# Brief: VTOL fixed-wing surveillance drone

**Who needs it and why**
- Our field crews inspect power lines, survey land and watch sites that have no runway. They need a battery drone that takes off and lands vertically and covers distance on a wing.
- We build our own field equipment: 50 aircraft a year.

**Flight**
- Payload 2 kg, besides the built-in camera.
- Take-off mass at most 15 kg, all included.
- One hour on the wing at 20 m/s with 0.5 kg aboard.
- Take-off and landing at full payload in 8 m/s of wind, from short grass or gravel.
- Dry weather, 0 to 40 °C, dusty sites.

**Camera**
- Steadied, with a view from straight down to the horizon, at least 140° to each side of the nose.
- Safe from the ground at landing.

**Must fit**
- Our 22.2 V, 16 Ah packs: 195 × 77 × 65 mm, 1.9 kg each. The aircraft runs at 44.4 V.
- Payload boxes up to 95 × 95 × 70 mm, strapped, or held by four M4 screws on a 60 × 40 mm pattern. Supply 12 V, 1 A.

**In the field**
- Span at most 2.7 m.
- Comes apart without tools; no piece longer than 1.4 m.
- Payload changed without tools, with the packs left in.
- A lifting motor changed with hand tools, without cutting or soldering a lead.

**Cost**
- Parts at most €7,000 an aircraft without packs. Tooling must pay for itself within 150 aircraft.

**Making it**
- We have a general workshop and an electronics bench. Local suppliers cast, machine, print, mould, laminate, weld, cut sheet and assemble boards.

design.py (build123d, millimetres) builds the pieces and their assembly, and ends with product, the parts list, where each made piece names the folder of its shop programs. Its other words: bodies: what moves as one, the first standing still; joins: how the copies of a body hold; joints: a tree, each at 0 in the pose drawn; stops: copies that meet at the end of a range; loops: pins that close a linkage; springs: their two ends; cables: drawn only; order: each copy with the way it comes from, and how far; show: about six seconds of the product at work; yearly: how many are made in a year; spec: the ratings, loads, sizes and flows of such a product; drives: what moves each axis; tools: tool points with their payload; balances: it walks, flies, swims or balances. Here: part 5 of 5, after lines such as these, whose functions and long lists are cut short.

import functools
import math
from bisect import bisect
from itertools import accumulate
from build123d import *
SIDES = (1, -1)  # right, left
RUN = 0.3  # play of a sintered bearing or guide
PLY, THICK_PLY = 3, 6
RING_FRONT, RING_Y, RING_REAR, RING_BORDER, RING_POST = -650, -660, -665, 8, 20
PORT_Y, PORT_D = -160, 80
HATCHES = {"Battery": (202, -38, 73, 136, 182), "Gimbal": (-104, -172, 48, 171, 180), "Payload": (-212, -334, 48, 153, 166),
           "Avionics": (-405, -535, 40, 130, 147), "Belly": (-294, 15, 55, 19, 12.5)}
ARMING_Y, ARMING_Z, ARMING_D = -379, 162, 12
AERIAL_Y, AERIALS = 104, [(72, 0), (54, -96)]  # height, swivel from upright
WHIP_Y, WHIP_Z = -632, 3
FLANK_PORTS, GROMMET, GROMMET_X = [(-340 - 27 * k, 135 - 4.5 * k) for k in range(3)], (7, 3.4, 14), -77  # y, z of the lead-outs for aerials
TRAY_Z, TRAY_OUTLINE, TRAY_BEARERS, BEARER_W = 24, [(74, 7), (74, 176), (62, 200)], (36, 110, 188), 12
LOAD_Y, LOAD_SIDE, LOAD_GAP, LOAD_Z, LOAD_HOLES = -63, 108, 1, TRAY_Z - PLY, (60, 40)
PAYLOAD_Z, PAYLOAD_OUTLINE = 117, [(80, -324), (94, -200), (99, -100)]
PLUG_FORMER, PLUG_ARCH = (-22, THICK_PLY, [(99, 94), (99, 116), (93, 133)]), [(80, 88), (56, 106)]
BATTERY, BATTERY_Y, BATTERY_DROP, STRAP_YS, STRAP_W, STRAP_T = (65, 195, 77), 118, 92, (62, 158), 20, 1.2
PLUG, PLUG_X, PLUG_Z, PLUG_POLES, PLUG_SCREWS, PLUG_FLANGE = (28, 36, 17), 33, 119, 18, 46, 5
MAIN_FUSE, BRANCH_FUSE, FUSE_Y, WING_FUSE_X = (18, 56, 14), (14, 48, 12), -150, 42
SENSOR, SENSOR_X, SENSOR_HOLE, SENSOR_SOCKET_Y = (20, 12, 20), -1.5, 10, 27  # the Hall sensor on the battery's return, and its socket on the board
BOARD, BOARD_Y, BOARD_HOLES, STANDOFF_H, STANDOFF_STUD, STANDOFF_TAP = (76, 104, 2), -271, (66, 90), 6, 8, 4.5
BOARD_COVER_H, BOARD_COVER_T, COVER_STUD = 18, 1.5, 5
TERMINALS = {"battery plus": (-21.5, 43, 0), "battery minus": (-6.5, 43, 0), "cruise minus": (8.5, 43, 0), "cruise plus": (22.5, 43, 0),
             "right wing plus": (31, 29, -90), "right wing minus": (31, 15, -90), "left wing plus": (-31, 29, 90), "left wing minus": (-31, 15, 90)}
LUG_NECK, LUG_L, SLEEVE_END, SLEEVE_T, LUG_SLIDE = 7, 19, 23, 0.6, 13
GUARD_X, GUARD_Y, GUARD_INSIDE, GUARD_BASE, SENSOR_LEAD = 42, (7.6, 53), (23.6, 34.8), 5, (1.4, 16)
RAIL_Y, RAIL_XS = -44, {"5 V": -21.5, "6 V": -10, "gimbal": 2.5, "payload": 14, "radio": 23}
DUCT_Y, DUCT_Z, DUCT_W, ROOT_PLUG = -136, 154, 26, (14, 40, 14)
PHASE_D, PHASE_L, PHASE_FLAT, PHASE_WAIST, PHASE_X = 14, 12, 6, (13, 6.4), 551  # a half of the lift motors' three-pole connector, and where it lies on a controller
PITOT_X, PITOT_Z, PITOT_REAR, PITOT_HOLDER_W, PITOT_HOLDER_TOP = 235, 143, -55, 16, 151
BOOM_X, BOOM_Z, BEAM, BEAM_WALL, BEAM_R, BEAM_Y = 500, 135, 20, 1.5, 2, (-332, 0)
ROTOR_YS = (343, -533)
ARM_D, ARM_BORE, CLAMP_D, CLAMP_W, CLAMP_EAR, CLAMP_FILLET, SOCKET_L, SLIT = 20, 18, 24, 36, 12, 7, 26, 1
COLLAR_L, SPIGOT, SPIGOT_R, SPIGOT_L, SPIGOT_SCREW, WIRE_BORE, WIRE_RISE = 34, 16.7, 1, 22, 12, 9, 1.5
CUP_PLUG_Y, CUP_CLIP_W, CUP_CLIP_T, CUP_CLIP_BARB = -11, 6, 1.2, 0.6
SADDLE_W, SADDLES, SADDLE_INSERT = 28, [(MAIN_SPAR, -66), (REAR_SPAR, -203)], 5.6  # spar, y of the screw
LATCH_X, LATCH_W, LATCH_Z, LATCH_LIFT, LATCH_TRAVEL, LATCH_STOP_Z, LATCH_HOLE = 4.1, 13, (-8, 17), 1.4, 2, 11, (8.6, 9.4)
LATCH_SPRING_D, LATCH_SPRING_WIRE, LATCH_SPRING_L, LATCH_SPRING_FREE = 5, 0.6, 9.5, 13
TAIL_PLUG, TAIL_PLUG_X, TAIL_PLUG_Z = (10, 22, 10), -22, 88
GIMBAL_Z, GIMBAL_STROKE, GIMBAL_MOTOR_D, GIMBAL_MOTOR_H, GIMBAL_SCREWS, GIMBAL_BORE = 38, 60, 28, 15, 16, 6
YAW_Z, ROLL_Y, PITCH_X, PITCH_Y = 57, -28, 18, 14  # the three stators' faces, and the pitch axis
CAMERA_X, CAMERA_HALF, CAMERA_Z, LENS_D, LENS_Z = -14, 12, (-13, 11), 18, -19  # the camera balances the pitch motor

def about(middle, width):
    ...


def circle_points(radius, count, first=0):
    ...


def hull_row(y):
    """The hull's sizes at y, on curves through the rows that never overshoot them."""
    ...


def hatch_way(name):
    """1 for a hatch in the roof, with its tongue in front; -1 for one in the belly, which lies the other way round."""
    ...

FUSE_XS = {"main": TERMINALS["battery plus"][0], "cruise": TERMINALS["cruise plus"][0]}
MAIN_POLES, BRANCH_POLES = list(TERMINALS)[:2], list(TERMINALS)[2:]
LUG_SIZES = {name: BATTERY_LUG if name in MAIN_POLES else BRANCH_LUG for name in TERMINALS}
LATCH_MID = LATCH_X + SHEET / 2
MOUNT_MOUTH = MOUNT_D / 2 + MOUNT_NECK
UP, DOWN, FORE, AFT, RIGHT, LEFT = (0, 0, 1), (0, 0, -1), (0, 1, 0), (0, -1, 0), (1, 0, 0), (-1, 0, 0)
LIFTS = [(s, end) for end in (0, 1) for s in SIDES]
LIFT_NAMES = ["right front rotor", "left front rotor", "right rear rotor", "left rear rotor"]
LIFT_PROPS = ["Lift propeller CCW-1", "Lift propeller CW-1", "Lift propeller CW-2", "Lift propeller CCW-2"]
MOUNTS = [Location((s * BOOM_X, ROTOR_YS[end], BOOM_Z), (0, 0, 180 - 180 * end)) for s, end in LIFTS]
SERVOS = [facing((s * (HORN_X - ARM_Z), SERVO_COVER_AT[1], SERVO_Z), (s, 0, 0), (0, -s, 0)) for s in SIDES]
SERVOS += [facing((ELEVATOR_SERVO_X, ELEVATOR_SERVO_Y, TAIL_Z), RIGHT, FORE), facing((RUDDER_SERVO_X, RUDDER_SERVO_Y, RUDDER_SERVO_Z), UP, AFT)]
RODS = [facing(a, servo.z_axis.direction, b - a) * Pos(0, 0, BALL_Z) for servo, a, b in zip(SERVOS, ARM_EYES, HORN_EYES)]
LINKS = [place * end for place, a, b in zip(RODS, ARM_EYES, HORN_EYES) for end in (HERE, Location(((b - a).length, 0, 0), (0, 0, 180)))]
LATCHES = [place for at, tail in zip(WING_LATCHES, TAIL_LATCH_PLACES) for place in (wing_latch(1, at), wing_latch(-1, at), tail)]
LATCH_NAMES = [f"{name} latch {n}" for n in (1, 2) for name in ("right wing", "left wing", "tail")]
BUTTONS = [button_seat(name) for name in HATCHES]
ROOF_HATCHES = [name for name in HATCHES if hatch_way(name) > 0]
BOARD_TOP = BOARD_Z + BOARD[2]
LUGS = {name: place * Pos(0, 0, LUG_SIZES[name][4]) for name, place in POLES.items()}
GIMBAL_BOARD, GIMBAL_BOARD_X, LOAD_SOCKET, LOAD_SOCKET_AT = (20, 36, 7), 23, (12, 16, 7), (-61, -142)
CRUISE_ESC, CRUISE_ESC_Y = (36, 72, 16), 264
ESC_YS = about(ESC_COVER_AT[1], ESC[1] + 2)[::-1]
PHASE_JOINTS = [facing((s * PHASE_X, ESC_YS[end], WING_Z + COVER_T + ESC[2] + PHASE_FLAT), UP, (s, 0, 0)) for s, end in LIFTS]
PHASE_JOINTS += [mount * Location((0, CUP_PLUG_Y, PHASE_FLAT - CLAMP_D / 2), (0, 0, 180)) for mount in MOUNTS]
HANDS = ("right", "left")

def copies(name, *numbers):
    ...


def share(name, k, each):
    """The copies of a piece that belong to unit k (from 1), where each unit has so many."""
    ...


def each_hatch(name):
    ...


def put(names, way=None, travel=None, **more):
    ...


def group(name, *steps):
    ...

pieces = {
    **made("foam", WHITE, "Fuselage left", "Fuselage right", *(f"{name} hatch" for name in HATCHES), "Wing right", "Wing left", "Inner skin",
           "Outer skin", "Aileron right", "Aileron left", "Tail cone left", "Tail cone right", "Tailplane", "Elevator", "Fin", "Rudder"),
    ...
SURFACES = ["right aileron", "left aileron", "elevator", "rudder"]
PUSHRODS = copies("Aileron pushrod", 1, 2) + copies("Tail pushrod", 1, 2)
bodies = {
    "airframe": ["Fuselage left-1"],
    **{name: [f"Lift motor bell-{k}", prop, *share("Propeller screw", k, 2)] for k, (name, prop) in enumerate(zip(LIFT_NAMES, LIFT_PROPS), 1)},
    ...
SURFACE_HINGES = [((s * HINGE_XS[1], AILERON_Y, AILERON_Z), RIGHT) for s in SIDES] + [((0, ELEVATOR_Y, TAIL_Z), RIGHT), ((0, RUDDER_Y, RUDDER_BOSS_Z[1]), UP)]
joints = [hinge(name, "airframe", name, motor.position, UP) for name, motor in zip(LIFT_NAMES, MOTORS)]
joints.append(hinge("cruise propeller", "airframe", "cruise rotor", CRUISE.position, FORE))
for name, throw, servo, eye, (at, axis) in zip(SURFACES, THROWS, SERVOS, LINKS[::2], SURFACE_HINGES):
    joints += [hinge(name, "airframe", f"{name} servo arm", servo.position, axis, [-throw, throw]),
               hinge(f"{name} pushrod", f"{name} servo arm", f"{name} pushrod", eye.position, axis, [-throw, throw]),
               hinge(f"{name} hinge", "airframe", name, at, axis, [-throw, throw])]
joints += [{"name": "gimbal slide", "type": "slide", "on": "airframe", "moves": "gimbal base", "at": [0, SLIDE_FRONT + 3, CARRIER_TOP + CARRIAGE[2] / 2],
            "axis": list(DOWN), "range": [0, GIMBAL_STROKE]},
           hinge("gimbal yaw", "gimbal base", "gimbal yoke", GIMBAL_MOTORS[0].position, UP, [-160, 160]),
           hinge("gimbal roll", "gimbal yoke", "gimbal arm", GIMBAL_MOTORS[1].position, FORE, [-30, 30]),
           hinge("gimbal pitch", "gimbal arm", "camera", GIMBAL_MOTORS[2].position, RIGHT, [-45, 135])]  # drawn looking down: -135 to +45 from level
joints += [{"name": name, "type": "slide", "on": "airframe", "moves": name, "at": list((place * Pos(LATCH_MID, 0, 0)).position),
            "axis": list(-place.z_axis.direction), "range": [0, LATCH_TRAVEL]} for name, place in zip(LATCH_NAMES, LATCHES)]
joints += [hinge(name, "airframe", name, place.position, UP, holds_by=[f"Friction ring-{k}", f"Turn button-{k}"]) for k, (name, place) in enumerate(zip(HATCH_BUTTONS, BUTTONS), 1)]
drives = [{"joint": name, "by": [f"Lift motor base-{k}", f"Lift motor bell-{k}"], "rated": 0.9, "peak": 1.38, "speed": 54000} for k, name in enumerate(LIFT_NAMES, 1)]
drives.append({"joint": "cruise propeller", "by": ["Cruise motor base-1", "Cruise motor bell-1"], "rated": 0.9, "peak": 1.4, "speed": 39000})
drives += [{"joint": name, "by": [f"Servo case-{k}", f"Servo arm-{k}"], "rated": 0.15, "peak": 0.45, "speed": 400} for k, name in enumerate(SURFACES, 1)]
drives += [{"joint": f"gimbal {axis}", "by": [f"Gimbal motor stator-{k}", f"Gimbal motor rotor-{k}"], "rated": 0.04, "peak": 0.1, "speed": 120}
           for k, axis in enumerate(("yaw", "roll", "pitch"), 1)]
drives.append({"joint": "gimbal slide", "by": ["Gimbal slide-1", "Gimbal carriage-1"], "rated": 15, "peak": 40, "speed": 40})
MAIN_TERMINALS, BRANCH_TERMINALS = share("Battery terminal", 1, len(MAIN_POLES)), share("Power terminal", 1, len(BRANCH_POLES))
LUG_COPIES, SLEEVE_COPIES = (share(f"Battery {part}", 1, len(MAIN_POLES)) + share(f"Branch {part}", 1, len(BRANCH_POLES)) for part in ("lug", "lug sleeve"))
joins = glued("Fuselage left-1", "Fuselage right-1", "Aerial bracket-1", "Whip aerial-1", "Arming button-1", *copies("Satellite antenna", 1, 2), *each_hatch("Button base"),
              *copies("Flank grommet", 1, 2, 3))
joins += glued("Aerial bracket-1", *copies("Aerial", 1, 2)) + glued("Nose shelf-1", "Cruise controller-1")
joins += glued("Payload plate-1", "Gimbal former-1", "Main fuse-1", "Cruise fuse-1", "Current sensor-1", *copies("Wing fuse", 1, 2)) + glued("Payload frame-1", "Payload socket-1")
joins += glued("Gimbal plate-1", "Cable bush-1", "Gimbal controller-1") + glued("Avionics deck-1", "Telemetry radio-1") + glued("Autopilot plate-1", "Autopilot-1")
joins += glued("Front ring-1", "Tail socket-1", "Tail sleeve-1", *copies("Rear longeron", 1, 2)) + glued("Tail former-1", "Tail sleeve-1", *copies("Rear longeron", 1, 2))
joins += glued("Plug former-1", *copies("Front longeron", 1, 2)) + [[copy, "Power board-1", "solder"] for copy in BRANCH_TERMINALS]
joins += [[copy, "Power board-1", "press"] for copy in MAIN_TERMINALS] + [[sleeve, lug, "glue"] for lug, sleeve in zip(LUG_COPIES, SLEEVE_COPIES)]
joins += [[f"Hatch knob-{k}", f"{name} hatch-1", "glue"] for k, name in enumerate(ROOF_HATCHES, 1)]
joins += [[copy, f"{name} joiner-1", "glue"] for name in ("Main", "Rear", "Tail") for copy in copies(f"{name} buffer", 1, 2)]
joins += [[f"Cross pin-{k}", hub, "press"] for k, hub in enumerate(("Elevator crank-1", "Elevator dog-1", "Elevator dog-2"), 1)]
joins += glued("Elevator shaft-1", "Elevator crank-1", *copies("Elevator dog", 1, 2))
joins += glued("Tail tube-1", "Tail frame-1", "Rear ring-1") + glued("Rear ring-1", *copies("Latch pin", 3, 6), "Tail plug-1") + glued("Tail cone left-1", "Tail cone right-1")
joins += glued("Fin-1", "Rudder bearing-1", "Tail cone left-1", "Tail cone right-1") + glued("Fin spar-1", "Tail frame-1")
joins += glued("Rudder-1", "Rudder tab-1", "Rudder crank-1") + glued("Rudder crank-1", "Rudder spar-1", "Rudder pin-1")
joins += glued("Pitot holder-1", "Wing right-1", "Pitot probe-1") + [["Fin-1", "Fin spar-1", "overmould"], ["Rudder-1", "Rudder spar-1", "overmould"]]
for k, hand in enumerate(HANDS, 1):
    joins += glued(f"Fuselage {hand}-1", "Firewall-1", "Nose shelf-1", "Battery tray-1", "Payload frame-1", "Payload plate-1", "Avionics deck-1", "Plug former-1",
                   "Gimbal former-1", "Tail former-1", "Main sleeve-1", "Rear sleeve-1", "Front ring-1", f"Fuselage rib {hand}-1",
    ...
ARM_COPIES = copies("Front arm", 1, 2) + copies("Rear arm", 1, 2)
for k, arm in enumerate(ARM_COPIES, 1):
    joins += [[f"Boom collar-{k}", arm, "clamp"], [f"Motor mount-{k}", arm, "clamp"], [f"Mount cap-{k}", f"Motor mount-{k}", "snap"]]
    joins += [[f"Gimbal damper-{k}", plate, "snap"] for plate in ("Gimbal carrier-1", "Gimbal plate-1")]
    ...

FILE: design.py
joins += [[f"Stop pin-{n}", housing, "glue"] for k, housing in enumerate(("Fuselage rib right-1", "Fuselage rib left-1", "Front ring-1"), 1) for n in (k, k + 3)]
for k, name in enumerate(HATCHES, 1):
    joins.append([f"Button insert-{k}", f"Button base-{k}", "press"])  # knurled, and melted in
    # a hatch in the roof lies on its ledge; in flight it is held, as the belly's always is, by its tongue and turn button
    joins += [[f"{name} hatch-1", f"Fuselage {hand}-1", "rests"] for hand in HANDS if hatch_way(name) > 0]


# Order of assembly
# Cables are laid before the fuselage, the wing skins and the tail cone are closed; they have no steps
def latch_steps(k):
    place = LATCHES[k - 1]
    out, back = place.z_axis.direction, -place.x_axis.direction
    return [put(copies("Latch spring", k, k + 3), out, 50), put(copies("Latch plate", k, k + 3), out, 45), put(copies("Stop pin", k, k + 3), back, 15)]


def pressed(k):
    """Both latch plates give way as the pins' cones pass."""
    return {f"Latch plate-{n}": list(LATCHES[n - 1].z_axis.direction * -LATCH_LIFT) for n in (k, k + 3)}


def servo_steps(k):
    way = SERVOS[k - 1].z_axis.direction
    return [put([f"Servo case-{k}", f"Servo arm-{k}"], way if k > 2 else UP, 45), put(share("Servo screw", k, 2), way, 20)]


def pushrod_steps(k):
    way, along, name = SERVOS[k - 1].z_axis.direction, RODS[k - 1].x_axis.direction, f"{SURFACES[k - 1]} pushrod"
    ends = [put(names, along * s, 15) for n, s in ((2 * k - 1, -1), (2 * k, 1)) for names in (f"Rod nut-{n}", [f"Ball link-{n}", f"Link ball-{n}"])]
    return [group(name, put(PUSHRODS[k - 1]), *ends), put(f"@{name}", way, 10), put(share("Link screw", k, 2), way, 14), put(share("Link nut", k, 2), -way, 3)]


def hatch_step(name):
    """Tongue first, then swung shut on to its ledge, down in the roof and up in the belly, about the outer edge of that end."""
    tongue, way = HATCHES[name][0], hatch_way(name)
    skin, piece = hull_row(tongue)[2 if way > 0 else 1], f"@{name.lower()} hatch" if way > 0 else f"{name} hatch-1"
    return put(piece, (0, -0.6 * way, 0.8 * way), 70, turn={"at": [0, tongue, skin], "axis": list(LEFT), "angle": 15})


def joiner_steps(name, travel):
    return [group(f"{name.lower()} joiner", put(f"{name} joiner-1"), put(f"{name} buffer-1", RIGHT, 10), put(f"{name} buffer-2", LEFT, 10)),
            put(f"@{name.lower()} joiner", RIGHT, travel)]


def motor_copies(kind, k):
    return [f"{kind} motor {part}-{k}" for part in ("base", "windings", "bell")] + share(f"{kind} motor bearing", k, 2)


def gimbal_motor(k):
    return [f"Gimbal motor stator-{k}", f"Gimbal motor rotor-{k}"]


def phase_connector(n):
    return [f"Phase socket-{n}", f"Phase plug-{n}"]


def lift_steps(k):
    """The lead lies in the beam; arm and mount slide on over its socket, and the motor is plugged in before the cap goes on."""
    out, name = FORE if k < 3 else AFT, LIFT_NAMES[k - 1]
    return [put(f"Boom collar-{k}", out, 40), put(f"Spigot screw-{k}", DOWN, 15), put(ARM_COPIES[k - 1], out, 40),
            group(name, put(f"Motor mount-{k}"), put(motor_copies("Lift", k), UP, 20), put(share("Lift motor screw", k, 4), DOWN, 35),
                  put(LIFT_PROPS[k - 1], UP, 20), put(share("Propeller screw", k, 2), UP, 20)),
            put(f"@{name}", out, 40), put(share("Key screw", k, 2), DOWN, 10), put(share("Clamp screw", k, 4), DOWN, 25),
            group(f"{name} cap", put(f"Mount cap-{k}"), put(phase_connector(k + 4), UP, 20)), put(f"@{name} cap", DOWN, 25)]


def wing_steps(k):
    hand, out, inward = HANDS[k - 1], (SIDES[k - 1], 0, 0), (-SIDES[k - 1], 0, 0)
    steps = [put(f"Wing {hand}-1")]
    lap = [put(f"Spar tie-{2 * k - 1}", inward, 250), put(f"Spar tie-{2 * k}", out, 25), put(f"Outer spar-{k}", out, 230)]
    for n, (spar, block, more) in enumerate((("Main spar", "Front saddle", lap), ("Rear spar", "Rear saddle", []))):
        steps += [group(f"{hand} {spar.lower()}", put(f"{block}-{k}"), put(f"Saddle insert-{2 * k - 1 + n}", DOWN, 15), put(f"{spar}-{k}", inward, 140), *more),
                  put(f"@{hand} {spar.lower()}", DOWN, 50)]
    steps += [group(f"{hand} root", put(f"Wing rib {hand}-1"), put([*copies("Latch pin", k, k + 3), f"Wing plug-{k}"], out, 30)),
              put(f"@{hand} root", inward, 25), put(f"Tip guard {hand}-1", out, 40)]
    if k == 1:
        steps += [group("pitot", put("Pitot holder-1"), put("Pitot probe-1", AFT, 100)), put("@pitot", DOWN, 30)]
    screws = share("Cover screw", k, 8)
    return steps + [
        put([f"Controller frame-{k}", f"Servo frame-{k}"], DOWN, 20), put([f"Inner skin-{k}", f"Outer skin-{k}"], DOWN, 20),
        group(f"{hand} servo", put(f"Servo cover {hand}-1"), *servo_steps(k)), put(f"@{hand} servo", DOWN, 30), put(screws[4:], DOWN, 15),
        group(f"{hand} aileron", put(f"Aileron {hand}-1"), put(f"Aileron horn-{k}", DOWN, 15), put(share("Hinge aileron leaf", k, 3) + share("Hinge wing leaf", k, 3), DOWN, 10)),
        put(f"@{hand} aileron", DOWN, 35), *pushrod_steps(k),
        group(f"{hand} boom", put(f"Boom beam-{k}"), put(f"Beam bush-{k}", UP, 10), put(f"Boom foot-{k}", DOWN, 15), *lift_steps(k), *lift_steps(k + 2)),
        put(f"@{hand} boom", DOWN, 80), put(share("Boom screw", k, 2), DOWN, 35),
        # the boom's two plugs are led in over the frame, and mated while the cover hangs on its leads
        group(f"{hand} controllers", put(f"Controller cover-{k}"), put(copies("Lift controller", k, k + 2), UP, 15), put(phase_connector(k), UP, 20), put(phase_connector(k + 2), UP, 20)),
        put(f"@{hand} controllers", DOWN, 35), put(screws[:4], DOWN, 15)]


def tailplane_steps(k):
    hand, out, inward = HANDS[k - 1], (SIDES[k - 1], 0, 0), (-SIDES[k - 1], 0, 0)
    return [group(f"{hand} elevator", put(f"Elevator spar-{k}"), put(f"Elevator-{k}", out, 290), put(f"Elevator coupler-{k}", inward, 20)),
            group(f"{hand} tailplane", put(f"Tailplane spar-{k}"), put(f"Tailplane-{k}", out, 285), put(f"Tail guard-{k}", out, 30),
                  put(f"@{hand} elevator", inward, 310), put(f"Tailplane rib-{k}", inward, 20)),
            put(f"@{hand} tailplane", out, 305)]


def lug_steps(name, lug, sleeve):
    """It comes down behind its cell, and slides out under the hatch's sill."""
    *_, barrel, height, _ = LUG_SIZES[name]
    path = [[0, 0, BOARD_COVER_H - height - barrel - SLEEVE_T - RUN], list(LUGS[name].y_axis.direction * -LUG_SLIDE), [0, 0, 60]]
    return [group(f"{name} lug", put(lug), put(sleeve, LUGS[name].y_axis.direction, 20)), put(f"@{name} lug", path=path)]


gimbal_steps = [
    group("camera head", put("Camera cradle-1"), put(gimbal_motor(3), RIGHT, 20), put(share("Rotor screw", 3, 3), LEFT, 50)),
    group("roll stage", put("Roll arm-1"), put(gimbal_motor(2), AFT, 20), put(share("Rotor screw", 2, 3), FORE, 20), put("@camera head", FORE, 40),
          put(share("Stator screw", 2, 3), RIGHT, 15), put("Camera-1", FORE, 50), put(copies("Camera screw", 1, 2), UP, 15)),
    group("yoke", put("Yaw arm-1"), put(gimbal_motor(1), UP, 20), put(share("Rotor screw", 1, 3), DOWN, 30), put("@roll stage", DOWN, 60), put(share("Stator screw", 1, 3), AFT, 15)),
    put("Gimbal carrier-1"), put(share("Gimbal damper", 1, 4), UP, 20), put("Gimbal plate-1", UP, 15), put(["Cable bush-1", "Gimbal controller-1"], UP, 15),
    put("@yoke", DOWN, 30), put(share("Gimbal plate screw", 1, 3), UP, 15)]
board_steps = [
    group("power board", put("Power board-1"), put(BRANCH_TERMINALS, UP, 15), put(MAIN_TERMINALS, UP, 15)), put("@power board", UP, 70),
    put(share("Cover standoff", 1, 4), UP, 65), put("Terminal guard-1", UP, 65), *(step for pole in zip(TERMINALS, LUG_COPIES, SLEEVE_COPIES) for step in lug_steps(*pole)),
    put(share("Battery lug screw", 1, len(MAIN_POLES)) + share("Terminal screw", 1, len(BRANCH_POLES)), UP, 55), put("Board cover-1", UP, 45), put(share("Board screw", 1, 4), UP, 45)]

fuselage_steps = [
    put("Fuselage left-1"), put(["Front longeron-2", "Rear longeron-2"], RIGHT, 120),
    group("firewall", put("Firewall-1"), put(share("Firewall nut", 1, 4), AFT, 15)),
    group("nose shelf", put("Nose shelf-1"), put("Cruise controller-1", UP, 20)),
    group("sockets", put("Plug former-1"), put(copies("Battery socket", 1, 2), AFT, 20), put(share("Socket washer", 1, 4), FORE, 10), put(share("Socket screw", 1, 4), FORE, 20)),
    group("payload frame", put("Payload frame-1"), put(share("Frame insert", 1, 4), DOWN, 10), put("Payload socket-1", UP, 15)),
    group("payload", put("Gimbal former-1"), put(["Gimbal slide-1", "Gimbal carriage-1"], FORE, 20), put(share("Slide washer", 1, 2), AFT, 10),
          put(share("Slide screw", 1, 2), AFT, 20), put("Payload plate-1", UP, 15),
          put(["Main fuse-1", "Cruise fuse-1", "Current sensor-1", *copies("Wing fuse", 1, 2), *share("Board standoff", 1, 4)], UP, 20),
          put(share("Board washer", 1, 4), DOWN, 12), put(share("Board nut", 1, 4), DOWN, 12)),
    group("avionics", put("Avionics deck-1"), put(share("Autopilot damper", 1, 4), UP, 20), put("Autopilot plate-1", UP, 15), put("Telemetry radio-1", UP, 20)),
    *(put(f"@{name}", RIGHT, 130) for name in ("firewall", "nose shelf", "sockets", "payload frame", "payload", "avionics")),
    put(["Battery tray-1", "Tail former-1"], RIGHT, 110), put(["Whip aerial-1", *each_hatch("Button base")], RIGHT, 70),
    group("right half", put("Fuselage right-1"), put(["Front longeron-1", "Rear longeron-1"], LEFT, 120)), put("@right half", RIGHT, 130),
    put(["Main sleeve-1", "Rear sleeve-1"], RIGHT, 310),
    *(step for k, hand in enumerate(HANDS, 1) for step in (
        group(f"{hand} rib", put(f"Fuselage rib {hand}-1"), *latch_steps(k), put(f"Wing socket-{k}", (SIDES[k - 1], 0, 0), 20)), put(f"@{hand} rib", (SIDES[k - 1], 0, 0), 25))),
    group("front ring", put("Front ring-1"), *latch_steps(3), put(["Tail socket-1", "Tail sleeve-1"], FORE, 25)), put("@front ring", AFT, 125),
    put([*copies("Satellite antenna", 1, 2), "Arming button-1"], UP, 30), put(copies("Belly pad", 1, 2), DOWN, 15),
    group("radio tray", put("Aerial bracket-1"), put(share("Radio insert", 1, 4), LEFT, 10)), put("@radio tray", LEFT, 35),
    put("Air radio-1", LEFT, 30), put(share("Radio screw", 1, 4), LEFT, 25), put(copies("Aerial", 1, 2) + copies("Flank grommet", 1, 2, 3), LEFT, 25),
    # these go in, and come out again, through the hatches and the nose of the closed fuselage
    group("gimbal", *gimbal_steps), put("@gimbal", DOWN, 120), put(share("Carrier screw", 1, 2), DOWN, 90), *board_steps, put("Autopilot-1", UP, 110),
    group("cruise motor", put("Cross mount-1"), put(motor_copies("Cruise", 1), FORE, 20), put(share("Cruise motor screw", 1, 4), AFT, 15)),
    put("@cruise motor", FORE, 70), put(share("Firewall screw", 1, 4), FORE, 70), put("Cruise propeller-1", FORE, 35), put("Spinner nut-1", FORE, 20)]
tail_steps = [
    put("Tail frame-1"), put("Tail tube-1", FORE, 160), *servo_steps(3), *servo_steps(4),
    group("rudder foot", put("Rudder crank-1"), put("Rudder pin-1", DOWN, 15)), put("@rudder foot", UP, 25), *pushrod_steps(4), put("Tail cone left-1", LEFT, 90),
    put("Cone rib-2", LEFT, 20), group("elevator shaft", put("Elevator shaft-1"), put("Elevator crank-1", RIGHT, 60), put("Cross pin-1", UP, 15)),
    put("@elevator shaft", RIGHT, 80), *pushrod_steps(3), put("Tail cone right-1", RIGHT, 90), put("Cone rib-1", RIGHT, 25),
    *(step for k, hand in enumerate(HANDS, 1) for out in [(SIDES[k - 1], 0, 0)] for step in (
        group(f"{hand} dog", put(f"Elevator dog-{k}"), put(f"Drive pin-{k}", out, 10)), put(f"@{hand} dog", out, 20), put(f"Cross pin-{k + 1}", UP, 20))),
    group("rear ring", put("Rear ring-1"), put([*copies("Latch pin", 3, 6), "Tail plug-1"], AFT, 30)), put("@rear ring", FORE, 135),
    group("rudder", put("Rudder spar-1"), put("Rudder-1", UP, 300), put("Rudder tab-1", AFT, 30)), put("@rudder", UP, 30),
    group("fin", put("Fin spar-1"), put("Fin-1", UP, 265), put("Rudder bearing-1", DOWN, 280)), put("@fin", UP, 340),
    put("Tail cover-1", RIGHT, 50), put(copies("Tail cover screw", 1, 2), RIGHT, 40), *joiner_steps("Tail", 420), *tailplane_steps(1), *tailplane_steps(2),
    put("Crank cover-1", UP, 30), put(copies("Crank cover screw", 1, 2), UP, 30)]
order = [
    *fuselage_steps, group("tail", *tail_steps), put("@tail", AFT, 135, aside=pressed(3)), *joiner_steps("Main", 770), *joiner_steps("Rear", 700),
    *(step for k, hand in enumerate(HANDS, 1) for step in (group(f"{hand} wing", *wing_steps(k)), put(f"@{hand} wing", (SIDES[k - 1], 0, 0), 470, aside=pressed(k)))),
    {"put": copies("Battery", 1, 2), "path": [[0, BATTERY_DROP - BATTERY_Y, 0], [0, 0, 170]]}, put(copies("Battery strap", 1, 2), in_place="tied"),
    {"put": copies("Battery plug", 1, 2), "path": [[0, 12, 0], [0, 0, 90]]},
    group("payload tray", put("Payload tray-1"), put(copies("Payload strap", 1, 2), in_place="tied")), put("@payload tray", DOWN, 110), put(share("Tray screw", 1, 4), DOWN, 30),
    *(group(f"{name.lower()} hatch", put(f"{name} hatch-1"), put(f"Hatch knob-{k}", UP, 20)) for k, name in enumerate(ROOF_HATCHES, 1)), *map(hatch_step, HATCHES),
    *(put(f"{name}-{k}", place.z_axis.direction, 15) for k, place in enumerate(BUTTONS, 1)
      for name in ("Button insert", "Button sleeve", "Turn button", "Friction ring", "Button washer", "Button screw"))]


def headings(spots):
    legs = [(b - a).normalized() for a, b in zip(spots, spots[1:])]
    return [legs[0], *((a + b).normalized() for a, b in zip(legs, legs[1:])), legs[-1]]


def lead(d, colour, *points, side=1):
    """A cable through points; a point that begins with a name lies on that body, the others on the airframe."""
    named = [p if isinstance(p[0], str) else ("airframe", *p) for p in points]
    spots = [Vector(side * x, y, z) for _, x, y, z in named]
    return {"d": d, "finish": f"{colour} rubber", "through": [[p[0], list(spot), [round(v, 3) for v in way]] for p, spot, way in zip(named, spots, headings(spots))]}


def loom(d, colours, pitch, *points, side=1):
    """Single cores side by side, each a pitch further than the one before."""
    def shifted(point, k):
        return (*point[:-3], *(v + step * (k - (len(colours) - 1) / 2) for v, step in zip(point[-3:], pitch)))

    return [lead(d, colour, *(shifted(point, k) for point in points), side=side) for k, colour in enumerate(colours)]


def bundle(d, colours, *points, side=1):
    """Single cores packed round one line."""
    spots, radius = [Vector(p[-3:]) for p in points], d / 2 / math.sin(math.pi / len(colours))
    square, frames = Vector(UP), []
    for way in headings(spots):
        square = (square - way * square.dot(way)).normalized()
        frames.append((square, way.cross(square)))
    return [lead(d, colour, *((*p[:-3], *(spot + a * u + b * v)) for p, spot, (a, b) in zip(points, spots, frames)), side=side)
            for colour, (u, v) in zip(colours, circle_points(radius, len(colours)))]


def from_lug(name):
    """In the barrel, and at the sleeve's mouth."""
    return [tuple((LUGS[name] * Pos(0, y, LUG_SIZES[name][3] / 2)).position) for y in (LUG_L - 1, SLEEVE_END + 1)]


def fuse_ends(x, size):
    """The rear one, then the front one."""
    return [(x, y, PAYLOAD_Z + PLY + size[2] / 2) for y in about(FUSE_Y, size[1])]


def on(body, *points):
    """Points about the gimbal's centre."""
    return [(body, x, PORT_Y + y, GIMBAL_Z + z) for x, y, z in points]


def gimbal_run(x):
    """From the gimbal's controller, down the yaw shaft and along the yoke's groove."""
    return (on("gimbal base", (16, 4 * x, 65.9), (11, 3 * x, 70), (3 + x, 0, 68), (x, 0, 60))
            + on("gimbal yoke", (x, 0, 41), (x, -3, 35.5), (x, -13, 33.5), (x, -24, 31.6), (x, -31, 28.8), (x, -33.6, 22)))


def roll_run(x):
    """On from the yoke's groove, through the roll shaft."""
    return gimbal_run(x) + on("gimbal yoke", (x, -33.6, 5), (x - 0.8, -31, -0.5), (x - 0.8, -27, -0.8)) + on("gimbal arm", (x - 0.8, -11, -0.8))


def service_loop(y):
    """From under the payload plate to the gimbal's controller; it hangs beside the carrier, and unrolls as the slide goes down."""
    return [(70, PORT_Y + y, 118), (73, PORT_Y + y, 92), (71, PORT_Y + y, 68), (59, PORT_Y + y, 54), *on("gimbal base", (46, y, 49), (43, y, 58), (33, y, 62.4))]


def in_cup(k, *points):
    """Points about the motor's axis, in the mount of lift unit k (from 0)."""
    return [tuple((MOUNTS[k] * Pos(*point)).position) for point in points]


def controller_lead(start, level, end, lane_z, *last):
    """From the wing's plug to a lift controller. Its S in the middle cell lets the cover come down 50."""
    lane = ESC_YS[end] + (8.5, -8.5)[end]
    bends = [(215, -138), (272, -138), (290, -147), (303, -163), (319, -157), (323, -138), (328, -119), (344, -113), (358, -126), (376, -136)]
    return [start, *((x, y, level) for x, y in bends), (402, (lane + DUCT_Y) / 2, level), (430, lane, (level + lane_z) / 2), (478, lane, lane_z), (511, lane, lane_z),
            *((x, lane, z) for x, z in last)]


PAIR, SERVO_LEAD, PHASES = ("black", "red"), ("brown", "red", "orange"), ("black", "red", "yellow")
AWG = {6: 8, 10: 5, 12: 4, 14: 3.4}  # over the silicone


# Supply
#   44.4 V   two 6S packs in series, through two anti-spark plugs (the main cut-off), a slow 200 A fuse and a Hall sensor, to the board's 250 A terminals, all on 6 AWG;
#            46 A in hover (56 with the payload), and for seconds 4 x 38 + 26 + 3 = 181 A. A branch's fuse opens long before the main one:
#            each wing, 76 A: 85 A terminals, 80 A fuse, 10 AWG to the connector, a 12 AWG pair to each 50 A controller; three 14 AWG phases to each
#            lift motor, with a 60 A connector and a service loop at the controller and again in the motor's mount
#            cruise drive, 26 A: 85 A terminals, 40 A fuse, 12 AWG to the 60 A controller, three 14 AWG phases and the angle sensor's lead to the motor
#            the three converters below: a 3 A fuse each
#   12 V 5 A air radio, 0.4 A; by a 4 A fuse, the gimbal's controller (three motors with their encoders, camera) and slide, 3.1 A; by a 1 A fuse, the payload socket
#   6 V 5 A  by a 10 A plug of its own kind and the autopilot's servo rail: four servos, 4 A, through the wing and tail connectors
#   5 V 5 A  autopilot, and from it both satellite receivers, the pitot, the telemetry radio and the arming button, 1.5 A
#   Leads that pass the packs and the payload are taped along the side walls, under the sills
#   Motors have no brakes: the controllers stop them. The arming button and the radio's motor cut take away all five throttle signals.
RAILS = {name: (x, BOARD_Y + RAIL_Y, BOARD_TOP + 6 - 2 * (name == "5 V")) for name, x in RAIL_XS.items()}
WIRE_Z, SENSOR_Z = BOOM_Z + WIRE_RISE, PAYLOAD_Z + PLY + SENSOR[2] / 2
PLUG_REAR, PLUG_FRONT = about(PLUG_FORMER[0], 2 * PLUG[0])
INNER_POLE, OUTER_POLE = about(PLUG_X, PLUG_POLES)
MAIN_FUSE_ENDS, CRUISE_FUSE_ENDS = fuse_ends(FUSE_XS["main"], MAIN_FUSE), fuse_ends(FUSE_XS["cruise"], BRANCH_FUSE)
CRUISE_RUN = [(68, -74, 102), (78, -50, 88), (83, 0, 86), (83, 130, 86), (78, 200, 84), (66, 230, 78), (42, 241, 70), (CRUISE_ESC[0] / 2, 241, 67)]
cables = [
    lead(AWG[6], "red", (INNER_POLE, PLUG_REAR, PLUG_Z), *((x, PLUG_REAR - 3 - y, PLUG_Z) for x, y in circle_points(INNER_POLE, 8)[:5]), (-INNER_POLE, PLUG_REAR, PLUG_Z)),  # series link
    lead(AWG[6], "red", (-OUTER_POLE, PLUG_REAR, PLUG_Z), (-41, -66, 120), (-32, -88, 125), (-22, -110, 127), MAIN_FUSE_ENDS[1]),
    lead(AWG[6], "red", *from_lug("battery plus"), (FUSE_XS["main"], -186, 129), MAIN_FUSE_ENDS[0]),
    lead(AWG[6], "black", *from_lug("battery minus"), *((SENSOR_X, y, SENSOR_Z) for y in about(FUSE_Y, 50)), (7, -103, 131), (30, -85, 127), (41, -66, 120), (OUTER_POLE, PLUG_REAR, PLUG_Z)),
    lead(2, "grey", (SENSOR_X + 4, FUSE_Y - SENSOR[1] / 2, SENSOR_Z + 7), (2.5, -180, 140),
         *((SENSOR_LEAD[0], y, BOARD_TOP + SENSOR_LEAD[1]) for y in (-200, -218, -236)), (0.5, BOARD_Y + SENSOR_SOCKET_Y + 1.5, 140),
         (0, BOARD_Y + SENSOR_SOCKET_Y, BOARD_TOP + 4)),  # current sensor
    lead(AWG[12], "red", *from_lug("cruise plus"), (FUSE_XS["cruise"], -182, 127), CRUISE_FUSE_ENDS[0]),
    lead(AWG[12], "red", CRUISE_FUSE_ENDS[1], (25, -112, 125), (37, -101, 123.5), (55, -90, 117), *((x, y, z + 2.1) for x, y, z in CRUISE_RUN)),
    lead(AWG[12], "black", *from_lug("cruise minus"), (11, -178, 124), (11.3, -165, 123), (11.3, -126, 122.5), (18, -106, 123), (33, -95, 119.5), (54, -86, 112), *((x, y, z - 2.1) for x, y, z in CRUISE_RUN)),
    *loom(AWG[14], PHASES, (2.4, 0, 2.4), (10, 300, 68), (16, 305, 70), (21.9, 312, 71.1), (21.9, 318, 71.1), (19.8, 323, 73.2), (14, 324, 79)),  # three phases to the cruise motor
    lead(2, "grey", (-10, 300, 68), (-18, 306, 70), (-21.9, 314, 71.1), (-21, 320, 72), (-17, 324, 76), (-14, 329, 79))]  # its angle sensor
for s, hand in zip(SIDES, HANDS):
    fuse_rear, fuse_front = fuse_ends(WING_FUSE_X, BRANCH_FUSE)
    cables += [
        *(lead(AWG[6], colour, (x, 128, 104), (x, 120, 110), (x, 100, 116), (x, 60, 119), (x, 26, PLUG_Z), (x, PLUG_FRONT, PLUG_Z), side=s)
          for x, colour in zip((INNER_POLE, OUTER_POLE), PAIR[::-s])),  # pack to plug
        lead(AWG[10], "red", *from_lug("right wing plus"), (66, -235, 136), (68, -220, 134), (59, -204, 131), (46, -189, 127.5), fuse_rear, side=s),
        lead(AWG[10], "red", fuse_front, (45, -114, 127), (60, -106, 132), (76, -116, 143), (92, -136, 152), (112, -142, DUCT_Z), (136, -142, DUCT_Z), side=s),
        lead(AWG[10], "black", *from_lug("right wing minus"), (69, -250, 137), (75, -230, 137), (75, -195, 137), (77, -170, 141), (88, -152, 152), (112, -149, DUCT_Z), (136, -149, DUCT_Z), side=s),
        lead(3.5, "grey", (13, -430, 78), (20, -415, 92), (48, -335, 104), (58, -290, 112), (60, -268, 123), (72, -235, 127), (76, -190, 128), (76, -152, 132), (84, -128, 143),
             (100, -122, 153), (136, -124, DUCT_Z), side=s),  # throttle, servo and airspeed signals
        *loom(1.2, SERVO_LEAD, (0, 0, 1.2), (164, -124.5, 158), (260, -124.5, 160), (384, -124.5, 160), (430, -119, 160), (488, -119, 160), (515, -129, 160), (535, -139, 159),
              (570, -140, 154), (592, -136, 149), (765, -136, 146),
              (782, -139, 144), (791, -146 if s > 0 else -156, 143), side=s)]  # aileron servo
for k, (s, end) in enumerate(LIFTS):
    way, plug_y, level, back_y = ((1, -134, 148.4, -136.3), (-1, -143.5, 140, -143.9))[end]
    rotor, collar_y, screw_y, esc_y, port_y = ROTOR_YS[end], BEAM_Y[1 - end], SADDLES[end][1], ESC_YS[end], DUCT_Y + way * 2.2
    axis_z, cup_z, between = PHASE_JOINTS[k].position.Z, PHASE_FLAT - CLAMP_D / 2, (esc_y + back_y) / 2
    # from the controller's plug round a loop in the wing's last cell, down the beam's port and along the boom
    boom_run = [(PHASE_X - PHASE_L, esc_y, axis_z), (520, esc_y, axis_z), (495, esc_y, 153), (470, esc_y, 158), (448, esc_y, 162.5), (436, between, 157), (435, between, 147),
                (447, back_y, 141.5), (467, back_y, 141.5), (480, back_y, 147), (489, back_y, 152), (496, (back_y + port_y) / 2, 151), (BOOM_X, port_y, 144.5),
                (500.5, DUCT_Y + way * 7, 136), (503, DUCT_Y + way * 22, 134), (504.5, screw_y - way * 14, 134), (504.5, screw_y + way * 10, 134),
                *((BOOM_X, y, WIRE_Z) for y in (collar_y - way * 28, collar_y - way * 10, collar_y + way * 12)), (BOOM_X, rotor - way * MOUNT_MOUTH, BOOM_Z)]
    cables += [
        lead(AWG[12], "black", *controller_lead((164, plug_y - 2.1, 152), level, end, 147.4, (519, 146.5), (525, 143.3)), side=s),
        lead(AWG[12], "red", *controller_lead((164, plug_y + 2.1, 152), level + 4.2, end, 151.6, (524, 150.6), (533, 145.5)), side=s),
        lead(1.5, "white", *controller_lead((164, plug_y, 157), 155.6 + 1.7 * end, end, 155, (528, 153.5), (540, 145.5)), side=s),  # throttle
        *bundle(AWG[14], PHASES, (577, esc_y, 145), (571, esc_y, 150), (PHASE_X + PHASE_L, esc_y, axis_z), side=s),  # controller to its socket
        *bundle(AWG[14], PHASES, *((s * x, y, z) for x, y, z in boom_run),
                *in_cup(k, (0, 29, 0), (-3, 20, -1), (-11, 15, -2), (-18.5, 9, -4), (-21, 1, -5), (-19, -7, cup_z), (-PHASE_L, CUP_PLUG_Y, cup_z))),
        *bundle(AWG[14], PHASES, *in_cup(k, (PHASE_L, CUP_PLUG_Y, cup_z), (19, -7, cup_z), (21, 2, -5), (16.5, 10.5, -1), (13.4, 13.4, 8), (13.4, 13.4, 18)))]  # plug to motor
cables += [
    lead(2, "green", (PITOT_X, -52, PITOT_Z), (PITOT_X, -106, PITOT_Z), (229, -120, 143), (213, -126, 143), (190, -126, 145), (164, -122, 150)),  # pitot
    lead(2, "white", (-13, -438, 78), (-26, -420, 90), (-60, -330, 94), (-80, -230, 96), (-86, -120, 92), (-85, -25, 89), (-79, 6, 95), (-79, 130, 95), (-76, 200, 82), (-66, 230, 76),
         (-42, 241, 69), (-CRUISE_ESC[0] / 2, 241, 67)),  # cruise throttle
    lead(3.5, "blue", (0, -438, 78), (-6, -420, 88), (-55, -330, 82), (-80, -230, 70), (-90, -120, 68), (-84, -25, 68), (-76, 5, 69), (-74, 20, 71), (-80, 31, 73), (-91, 34, 73)),  # air radio
    *(lead(1.8, "black", (-91, 68, z + 4), (-81, 73, z + 4), (-77, 86, z + 3), (-82, 99, z + 1), (-94, AERIAL_Y, z), (-110, AERIAL_Y, z)) for z, _ in AERIALS),
    lead(3, "black", (0, 258, 150), (-1, 258, 141), (-14, 254, 126), (-48, 244, 108), (-71, 222, 94), (-78, 190, 92), (-79, 130, 98), (-79, 6, 98), (-81, -25, 90), (-82, -120, 90), (-76, -230, 100),
         (-44, -345, 100), (-36, -460, 100), (-28, -494, 95), (-16, -500, 89), (-13, -500, 78)),  # front satellite receiver
    lead(3, "black", (0, -596, 137), (4, -595, 129), (16, -586, 119), (25, -566, 100), (25, -548, 96), (12, -522, 95), (1, -505, 90), (0, -500, 78)),  # rear satellite receiver
    lead(2, "white", (0, ARMING_Y, ARMING_Z - 16), (0, -384, 122), (0, -418, 96), (0, -430, 78)),  # arming button
    lead(4, "red", RAILS["5 V"], (-21, -321, 139), (-20, -334, 135), (-14, -354, 114), (-26, -440, 104), (-25, -478, 97), (-15, -490, 90), (-13, -492, 78)),  # 5 V, volts and amps to the autopilot
    *loom(2.2, PAIR, (2.4, 0, 0), RAILS["6 V"], (-9, -322, 140), (-6, -334, 135), (10, -354, 114), (28, -440, 98), (25, -478, 97), (15, -490, 90), (13, -492, 78)),  # 6 V to the servo rail
    *(lead(1.6, colour, (RAIL_XS["gimbal"] + 3 + k, *RAILS["gimbal"][1:]), (12, -310 - k, 143), (40, -300 - k, 142), (55 + k, -262, 127), (59 + k, -225, 123), (65 + k, -190, 124),
           (69, PORT_Y - 11 + k, 124), *service_loop(k - 8)) for k, colour in zip((-1, 1), PAIR)),  # 12 V to the gimbal
    *loom(1.2, PAIR, (1.3, 0, 0), (RAIL_XS["gimbal"] - 3, *RAILS["gimbal"][1:]), (1, -320, 139), (4, -328, 134), (6, -329, 119), (10, -318, 109), (30, -255, 100), (34, -238, 97), (27, -231, 96)),  # 12 V to the slide
    lead(2, "blue", (13, -438, 78), (20, -420, 86), (36, -330, 88), (36, -250, 88), (34, -236, 88), (27, -231, 88)),  # its command
    *loom(1.6, PAIR, (0, 0, 1.7), RAILS["payload"], (15, -320, 140), (16, -330, 135), (12, -331, 118), (-10, -318, 110), (-44, -250, 108), (-56, -215, 88), (-62, -186, 48), (-61, -166, 33),
          (LOAD_SOCKET_AT[0], LOAD_SOCKET_AT[1] - LOAD_SOCKET[1] / 2, TRAY_Z + PLY + LOAD_SOCKET[2] / 2)),  # 12 V to the payload's socket
    *loom(1.6, PAIR, (0, 0, 1.7), RAILS["radio"], (24, -320, 140), (25, -333, 135), (18, -336, 114), (-20, -322, 96), (-62, -270, 80), (-82, -200, 75), (-90, -120, 76), (-84, -25, 77),
          (-76, 5, 78), (-74, 26, 80), (-80, 39, 82), (-91, 42, 82)),  # 12 V to the air radio
    lead(2.5, "blue", (13, -438, 78), (24, -420, 90), (52, -330, 98), (55, -296, 112), (54, -280, 122), (50, -250, 122), (54, -200, 122), (62, -172, 127), (69, PORT_Y - 2, 126), *service_loop(0)),  # gimbal commands
    lead(2.5, "yellow", (-91, 58, 86), (-79, 55, 86), (-71, 40, 86), (-71, 5, 86), (-77, -40, 86), (-72, -84, 104), (-58, -101, 112), (-30, -107, 114.5), (30, -107, 114.5),
         (56, -114, 113.5), (68, -130, 116), (70, -138, 123), (70, -148, 124),
         *service_loop(8)),  # video to the air radio
    lead(2.5, "grey", (-28, -400, 57), (-28, -409, 68), (-24, -418, 92), (-8, -445, 100), (-2, -480, 99), (0, -491, 90), (0, -492, 78)),  # telemetry radio
    lead(1.5, "black", (-42, -400, 57), (-46, -420, 62), (-46, -520, 64), (-22, -590, 64), (-4, -626, 62), (0, WHIP_Y, 51)),  # whip aerial
    lead(3, "black", (-44, -388, 63), (-46, -391, 105), (-51, -394, 122), (-61, *FLANK_PORTS[2]), (-68, *FLANK_PORTS[2]), (GROMMET_X, *FLANK_PORTS[2]), (-83.5, -394, 119),
         (-85, -395, 101), (-84, -397, 62), (-76, -410, 30)),  # wire aerial down the flank
    *loom(1.2, (*SERVO_LEAD, "yellow"), (1.2, 0, 0), (13, -500, 78), (10, -510, 86), (-16, -532, 88), (-24, -556, 88), (TAIL_PLUG_X, RING_Y + TAIL_PLUG[0], TAIL_PLUG_Z)),  # servo leads to the tail socket
    *loom(1.2, SERVO_LEAD, (0, 0, 1.2), (TAIL_PLUG_X, RING_Y - TAIL_PLUG[0], 82), (-20, -677, 78), (-8, -682, 75), (10, -684, 76), (18, -691.4, 78)),  # rudder servo
    *loom(1.2, SERVO_LEAD, (1.2, 0, 0), (TAIL_PLUG_X, RING_Y - TAIL_PLUG[0], 90), (-21, -690, 84), (-16, -715, 75), (-2, -742, 77), (-1, -762.5, 84.3)),  # elevator servo
    *loom(0.9, PHASES, (0.9, 0, 0), *on("gimbal base", (16, -12, 65.9), (14, -19, 69), (8, -31, 68), (3, -35, 60), (1, -30, 54), (0, -14, 54))),  # yaw motor and encoder
    # the leads of camera, pitch motor and roll motor pass the hollow shafts together, where they twist
    *bundle(0.7, PHASES, *gimbal_run(-1.6), *on("gimbal yoke", (-1.6, -33.6, 8), (-1.6, -33.2, 2), (-1.6, -28, 1.2))),  # roll motor and encoder
    *bundle(0.7, (*PAIR, "blue"), *roll_run(0), *on("gimbal arm", (3, -6, 1), (12, -4, 1), (22, -2, 0.5), (26, 4, 0), (26, 11, 0), (21, PITCH_Y, 0),
                                           (CAMERA_X + CAMERA_HALF, PITCH_Y, 0))),  # camera: supply and video
    *bundle(0.7, PHASES, *roll_run(1.6), *on("gimbal arm", (4, -6.5, -1.5), (11, -5, -1.5), (15.5, 0, -1.5)))]  # pitch motor and encoder


def rotors(turns):
    return {name: 360 * turns * hand for name, hand in zip(LIFT_NAMES, (1, -1, -1, 1))}


product = {
    "name": "VTOL surveillance drone",
    "yearly": 50,
    "pieces": pieces,
    "bodies": bodies,
    "joins": joins,
    "joints": joints,
    "loops": [{"between": [f"{name} pushrod", name], "at": list(eye.position), "axis": list(axis)} for name, eye, (_, axis) in zip(SURFACES, LINKS[1::2], SURFACE_HINGES)],
    "stops": [{"joint": name, "at": at, "between": [f"Latch plate-{k}", f"Stop pin-{k}"]} for k, name in enumerate(LATCH_NAMES, 1) for at in (0, LATCH_TRAVEL)]
             + [{"joint": "gimbal slide", "at": at, "between": ["Gimbal carriage-1", "Gimbal slide-1"]} for at in (0, GIMBAL_STROKE)],
    "springs": [{"copy": f"Latch spring-{k}", "from": ["airframe", list((place * Pos(LATCH_MID, 0, LATCH_Z[0] - LATCH_SPRING_L)).position)],
                 "to": [name, list((place * Pos(LATCH_MID, 0, LATCH_Z[0])).position)]} for k, (name, place) in enumerate(zip(LATCH_NAMES, LATCHES), 1)],
    "drives": drives,
    "tools": [{"on": "Payload tray-1", "at": [0, LOAD_Y, LOAD_Z + PLY], "payload_kg": 2}],
    "balances": True,
    "cables": cables,
    "order": order,
    "show": [
        {"move": rotors(4), "seconds": 1, "steady": True},
        {"move": {**rotors(8), "cruise propeller": 1440, "elevator": -15, "gimbal slide": GIMBAL_STROKE}, "seconds": 1.5, "steady": True},
        {"move": {"cruise propeller": 2520, "right aileron": -20, "left aileron": 20, "elevator": -20, "rudder": 25, "gimbal yaw": 100, "gimbal roll": -25, "gimbal pitch": 45},
         "seconds": 1, "steady": True},
        {"move": {"cruise propeller": 3960, "right aileron": 20, "left aileron": -20, "elevator": 20, "rudder": -25, "gimbal yaw": -70, "gimbal roll": 25, "gimbal pitch": 85},
         "seconds": 1.5, "steady": True},
        {"move": {"cruise propeller": 4680, **dict.fromkeys([*SURFACES, "gimbal yaw", "gimbal roll", "gimbal pitch"], 0)}, "seconds": 0.8, "steady": True},
        {"move": {**rotors(12), "cruise propeller": 5040, "gimbal slide": 0}, "seconds": 1.5, "steady": True}],
    # size: 1450 from spinner to tail, and a front blade stands 100 beyond the spinner
    "spec": {"grams": 10600, "size": [2430, 1550, 437], "volts": 44.4},
}
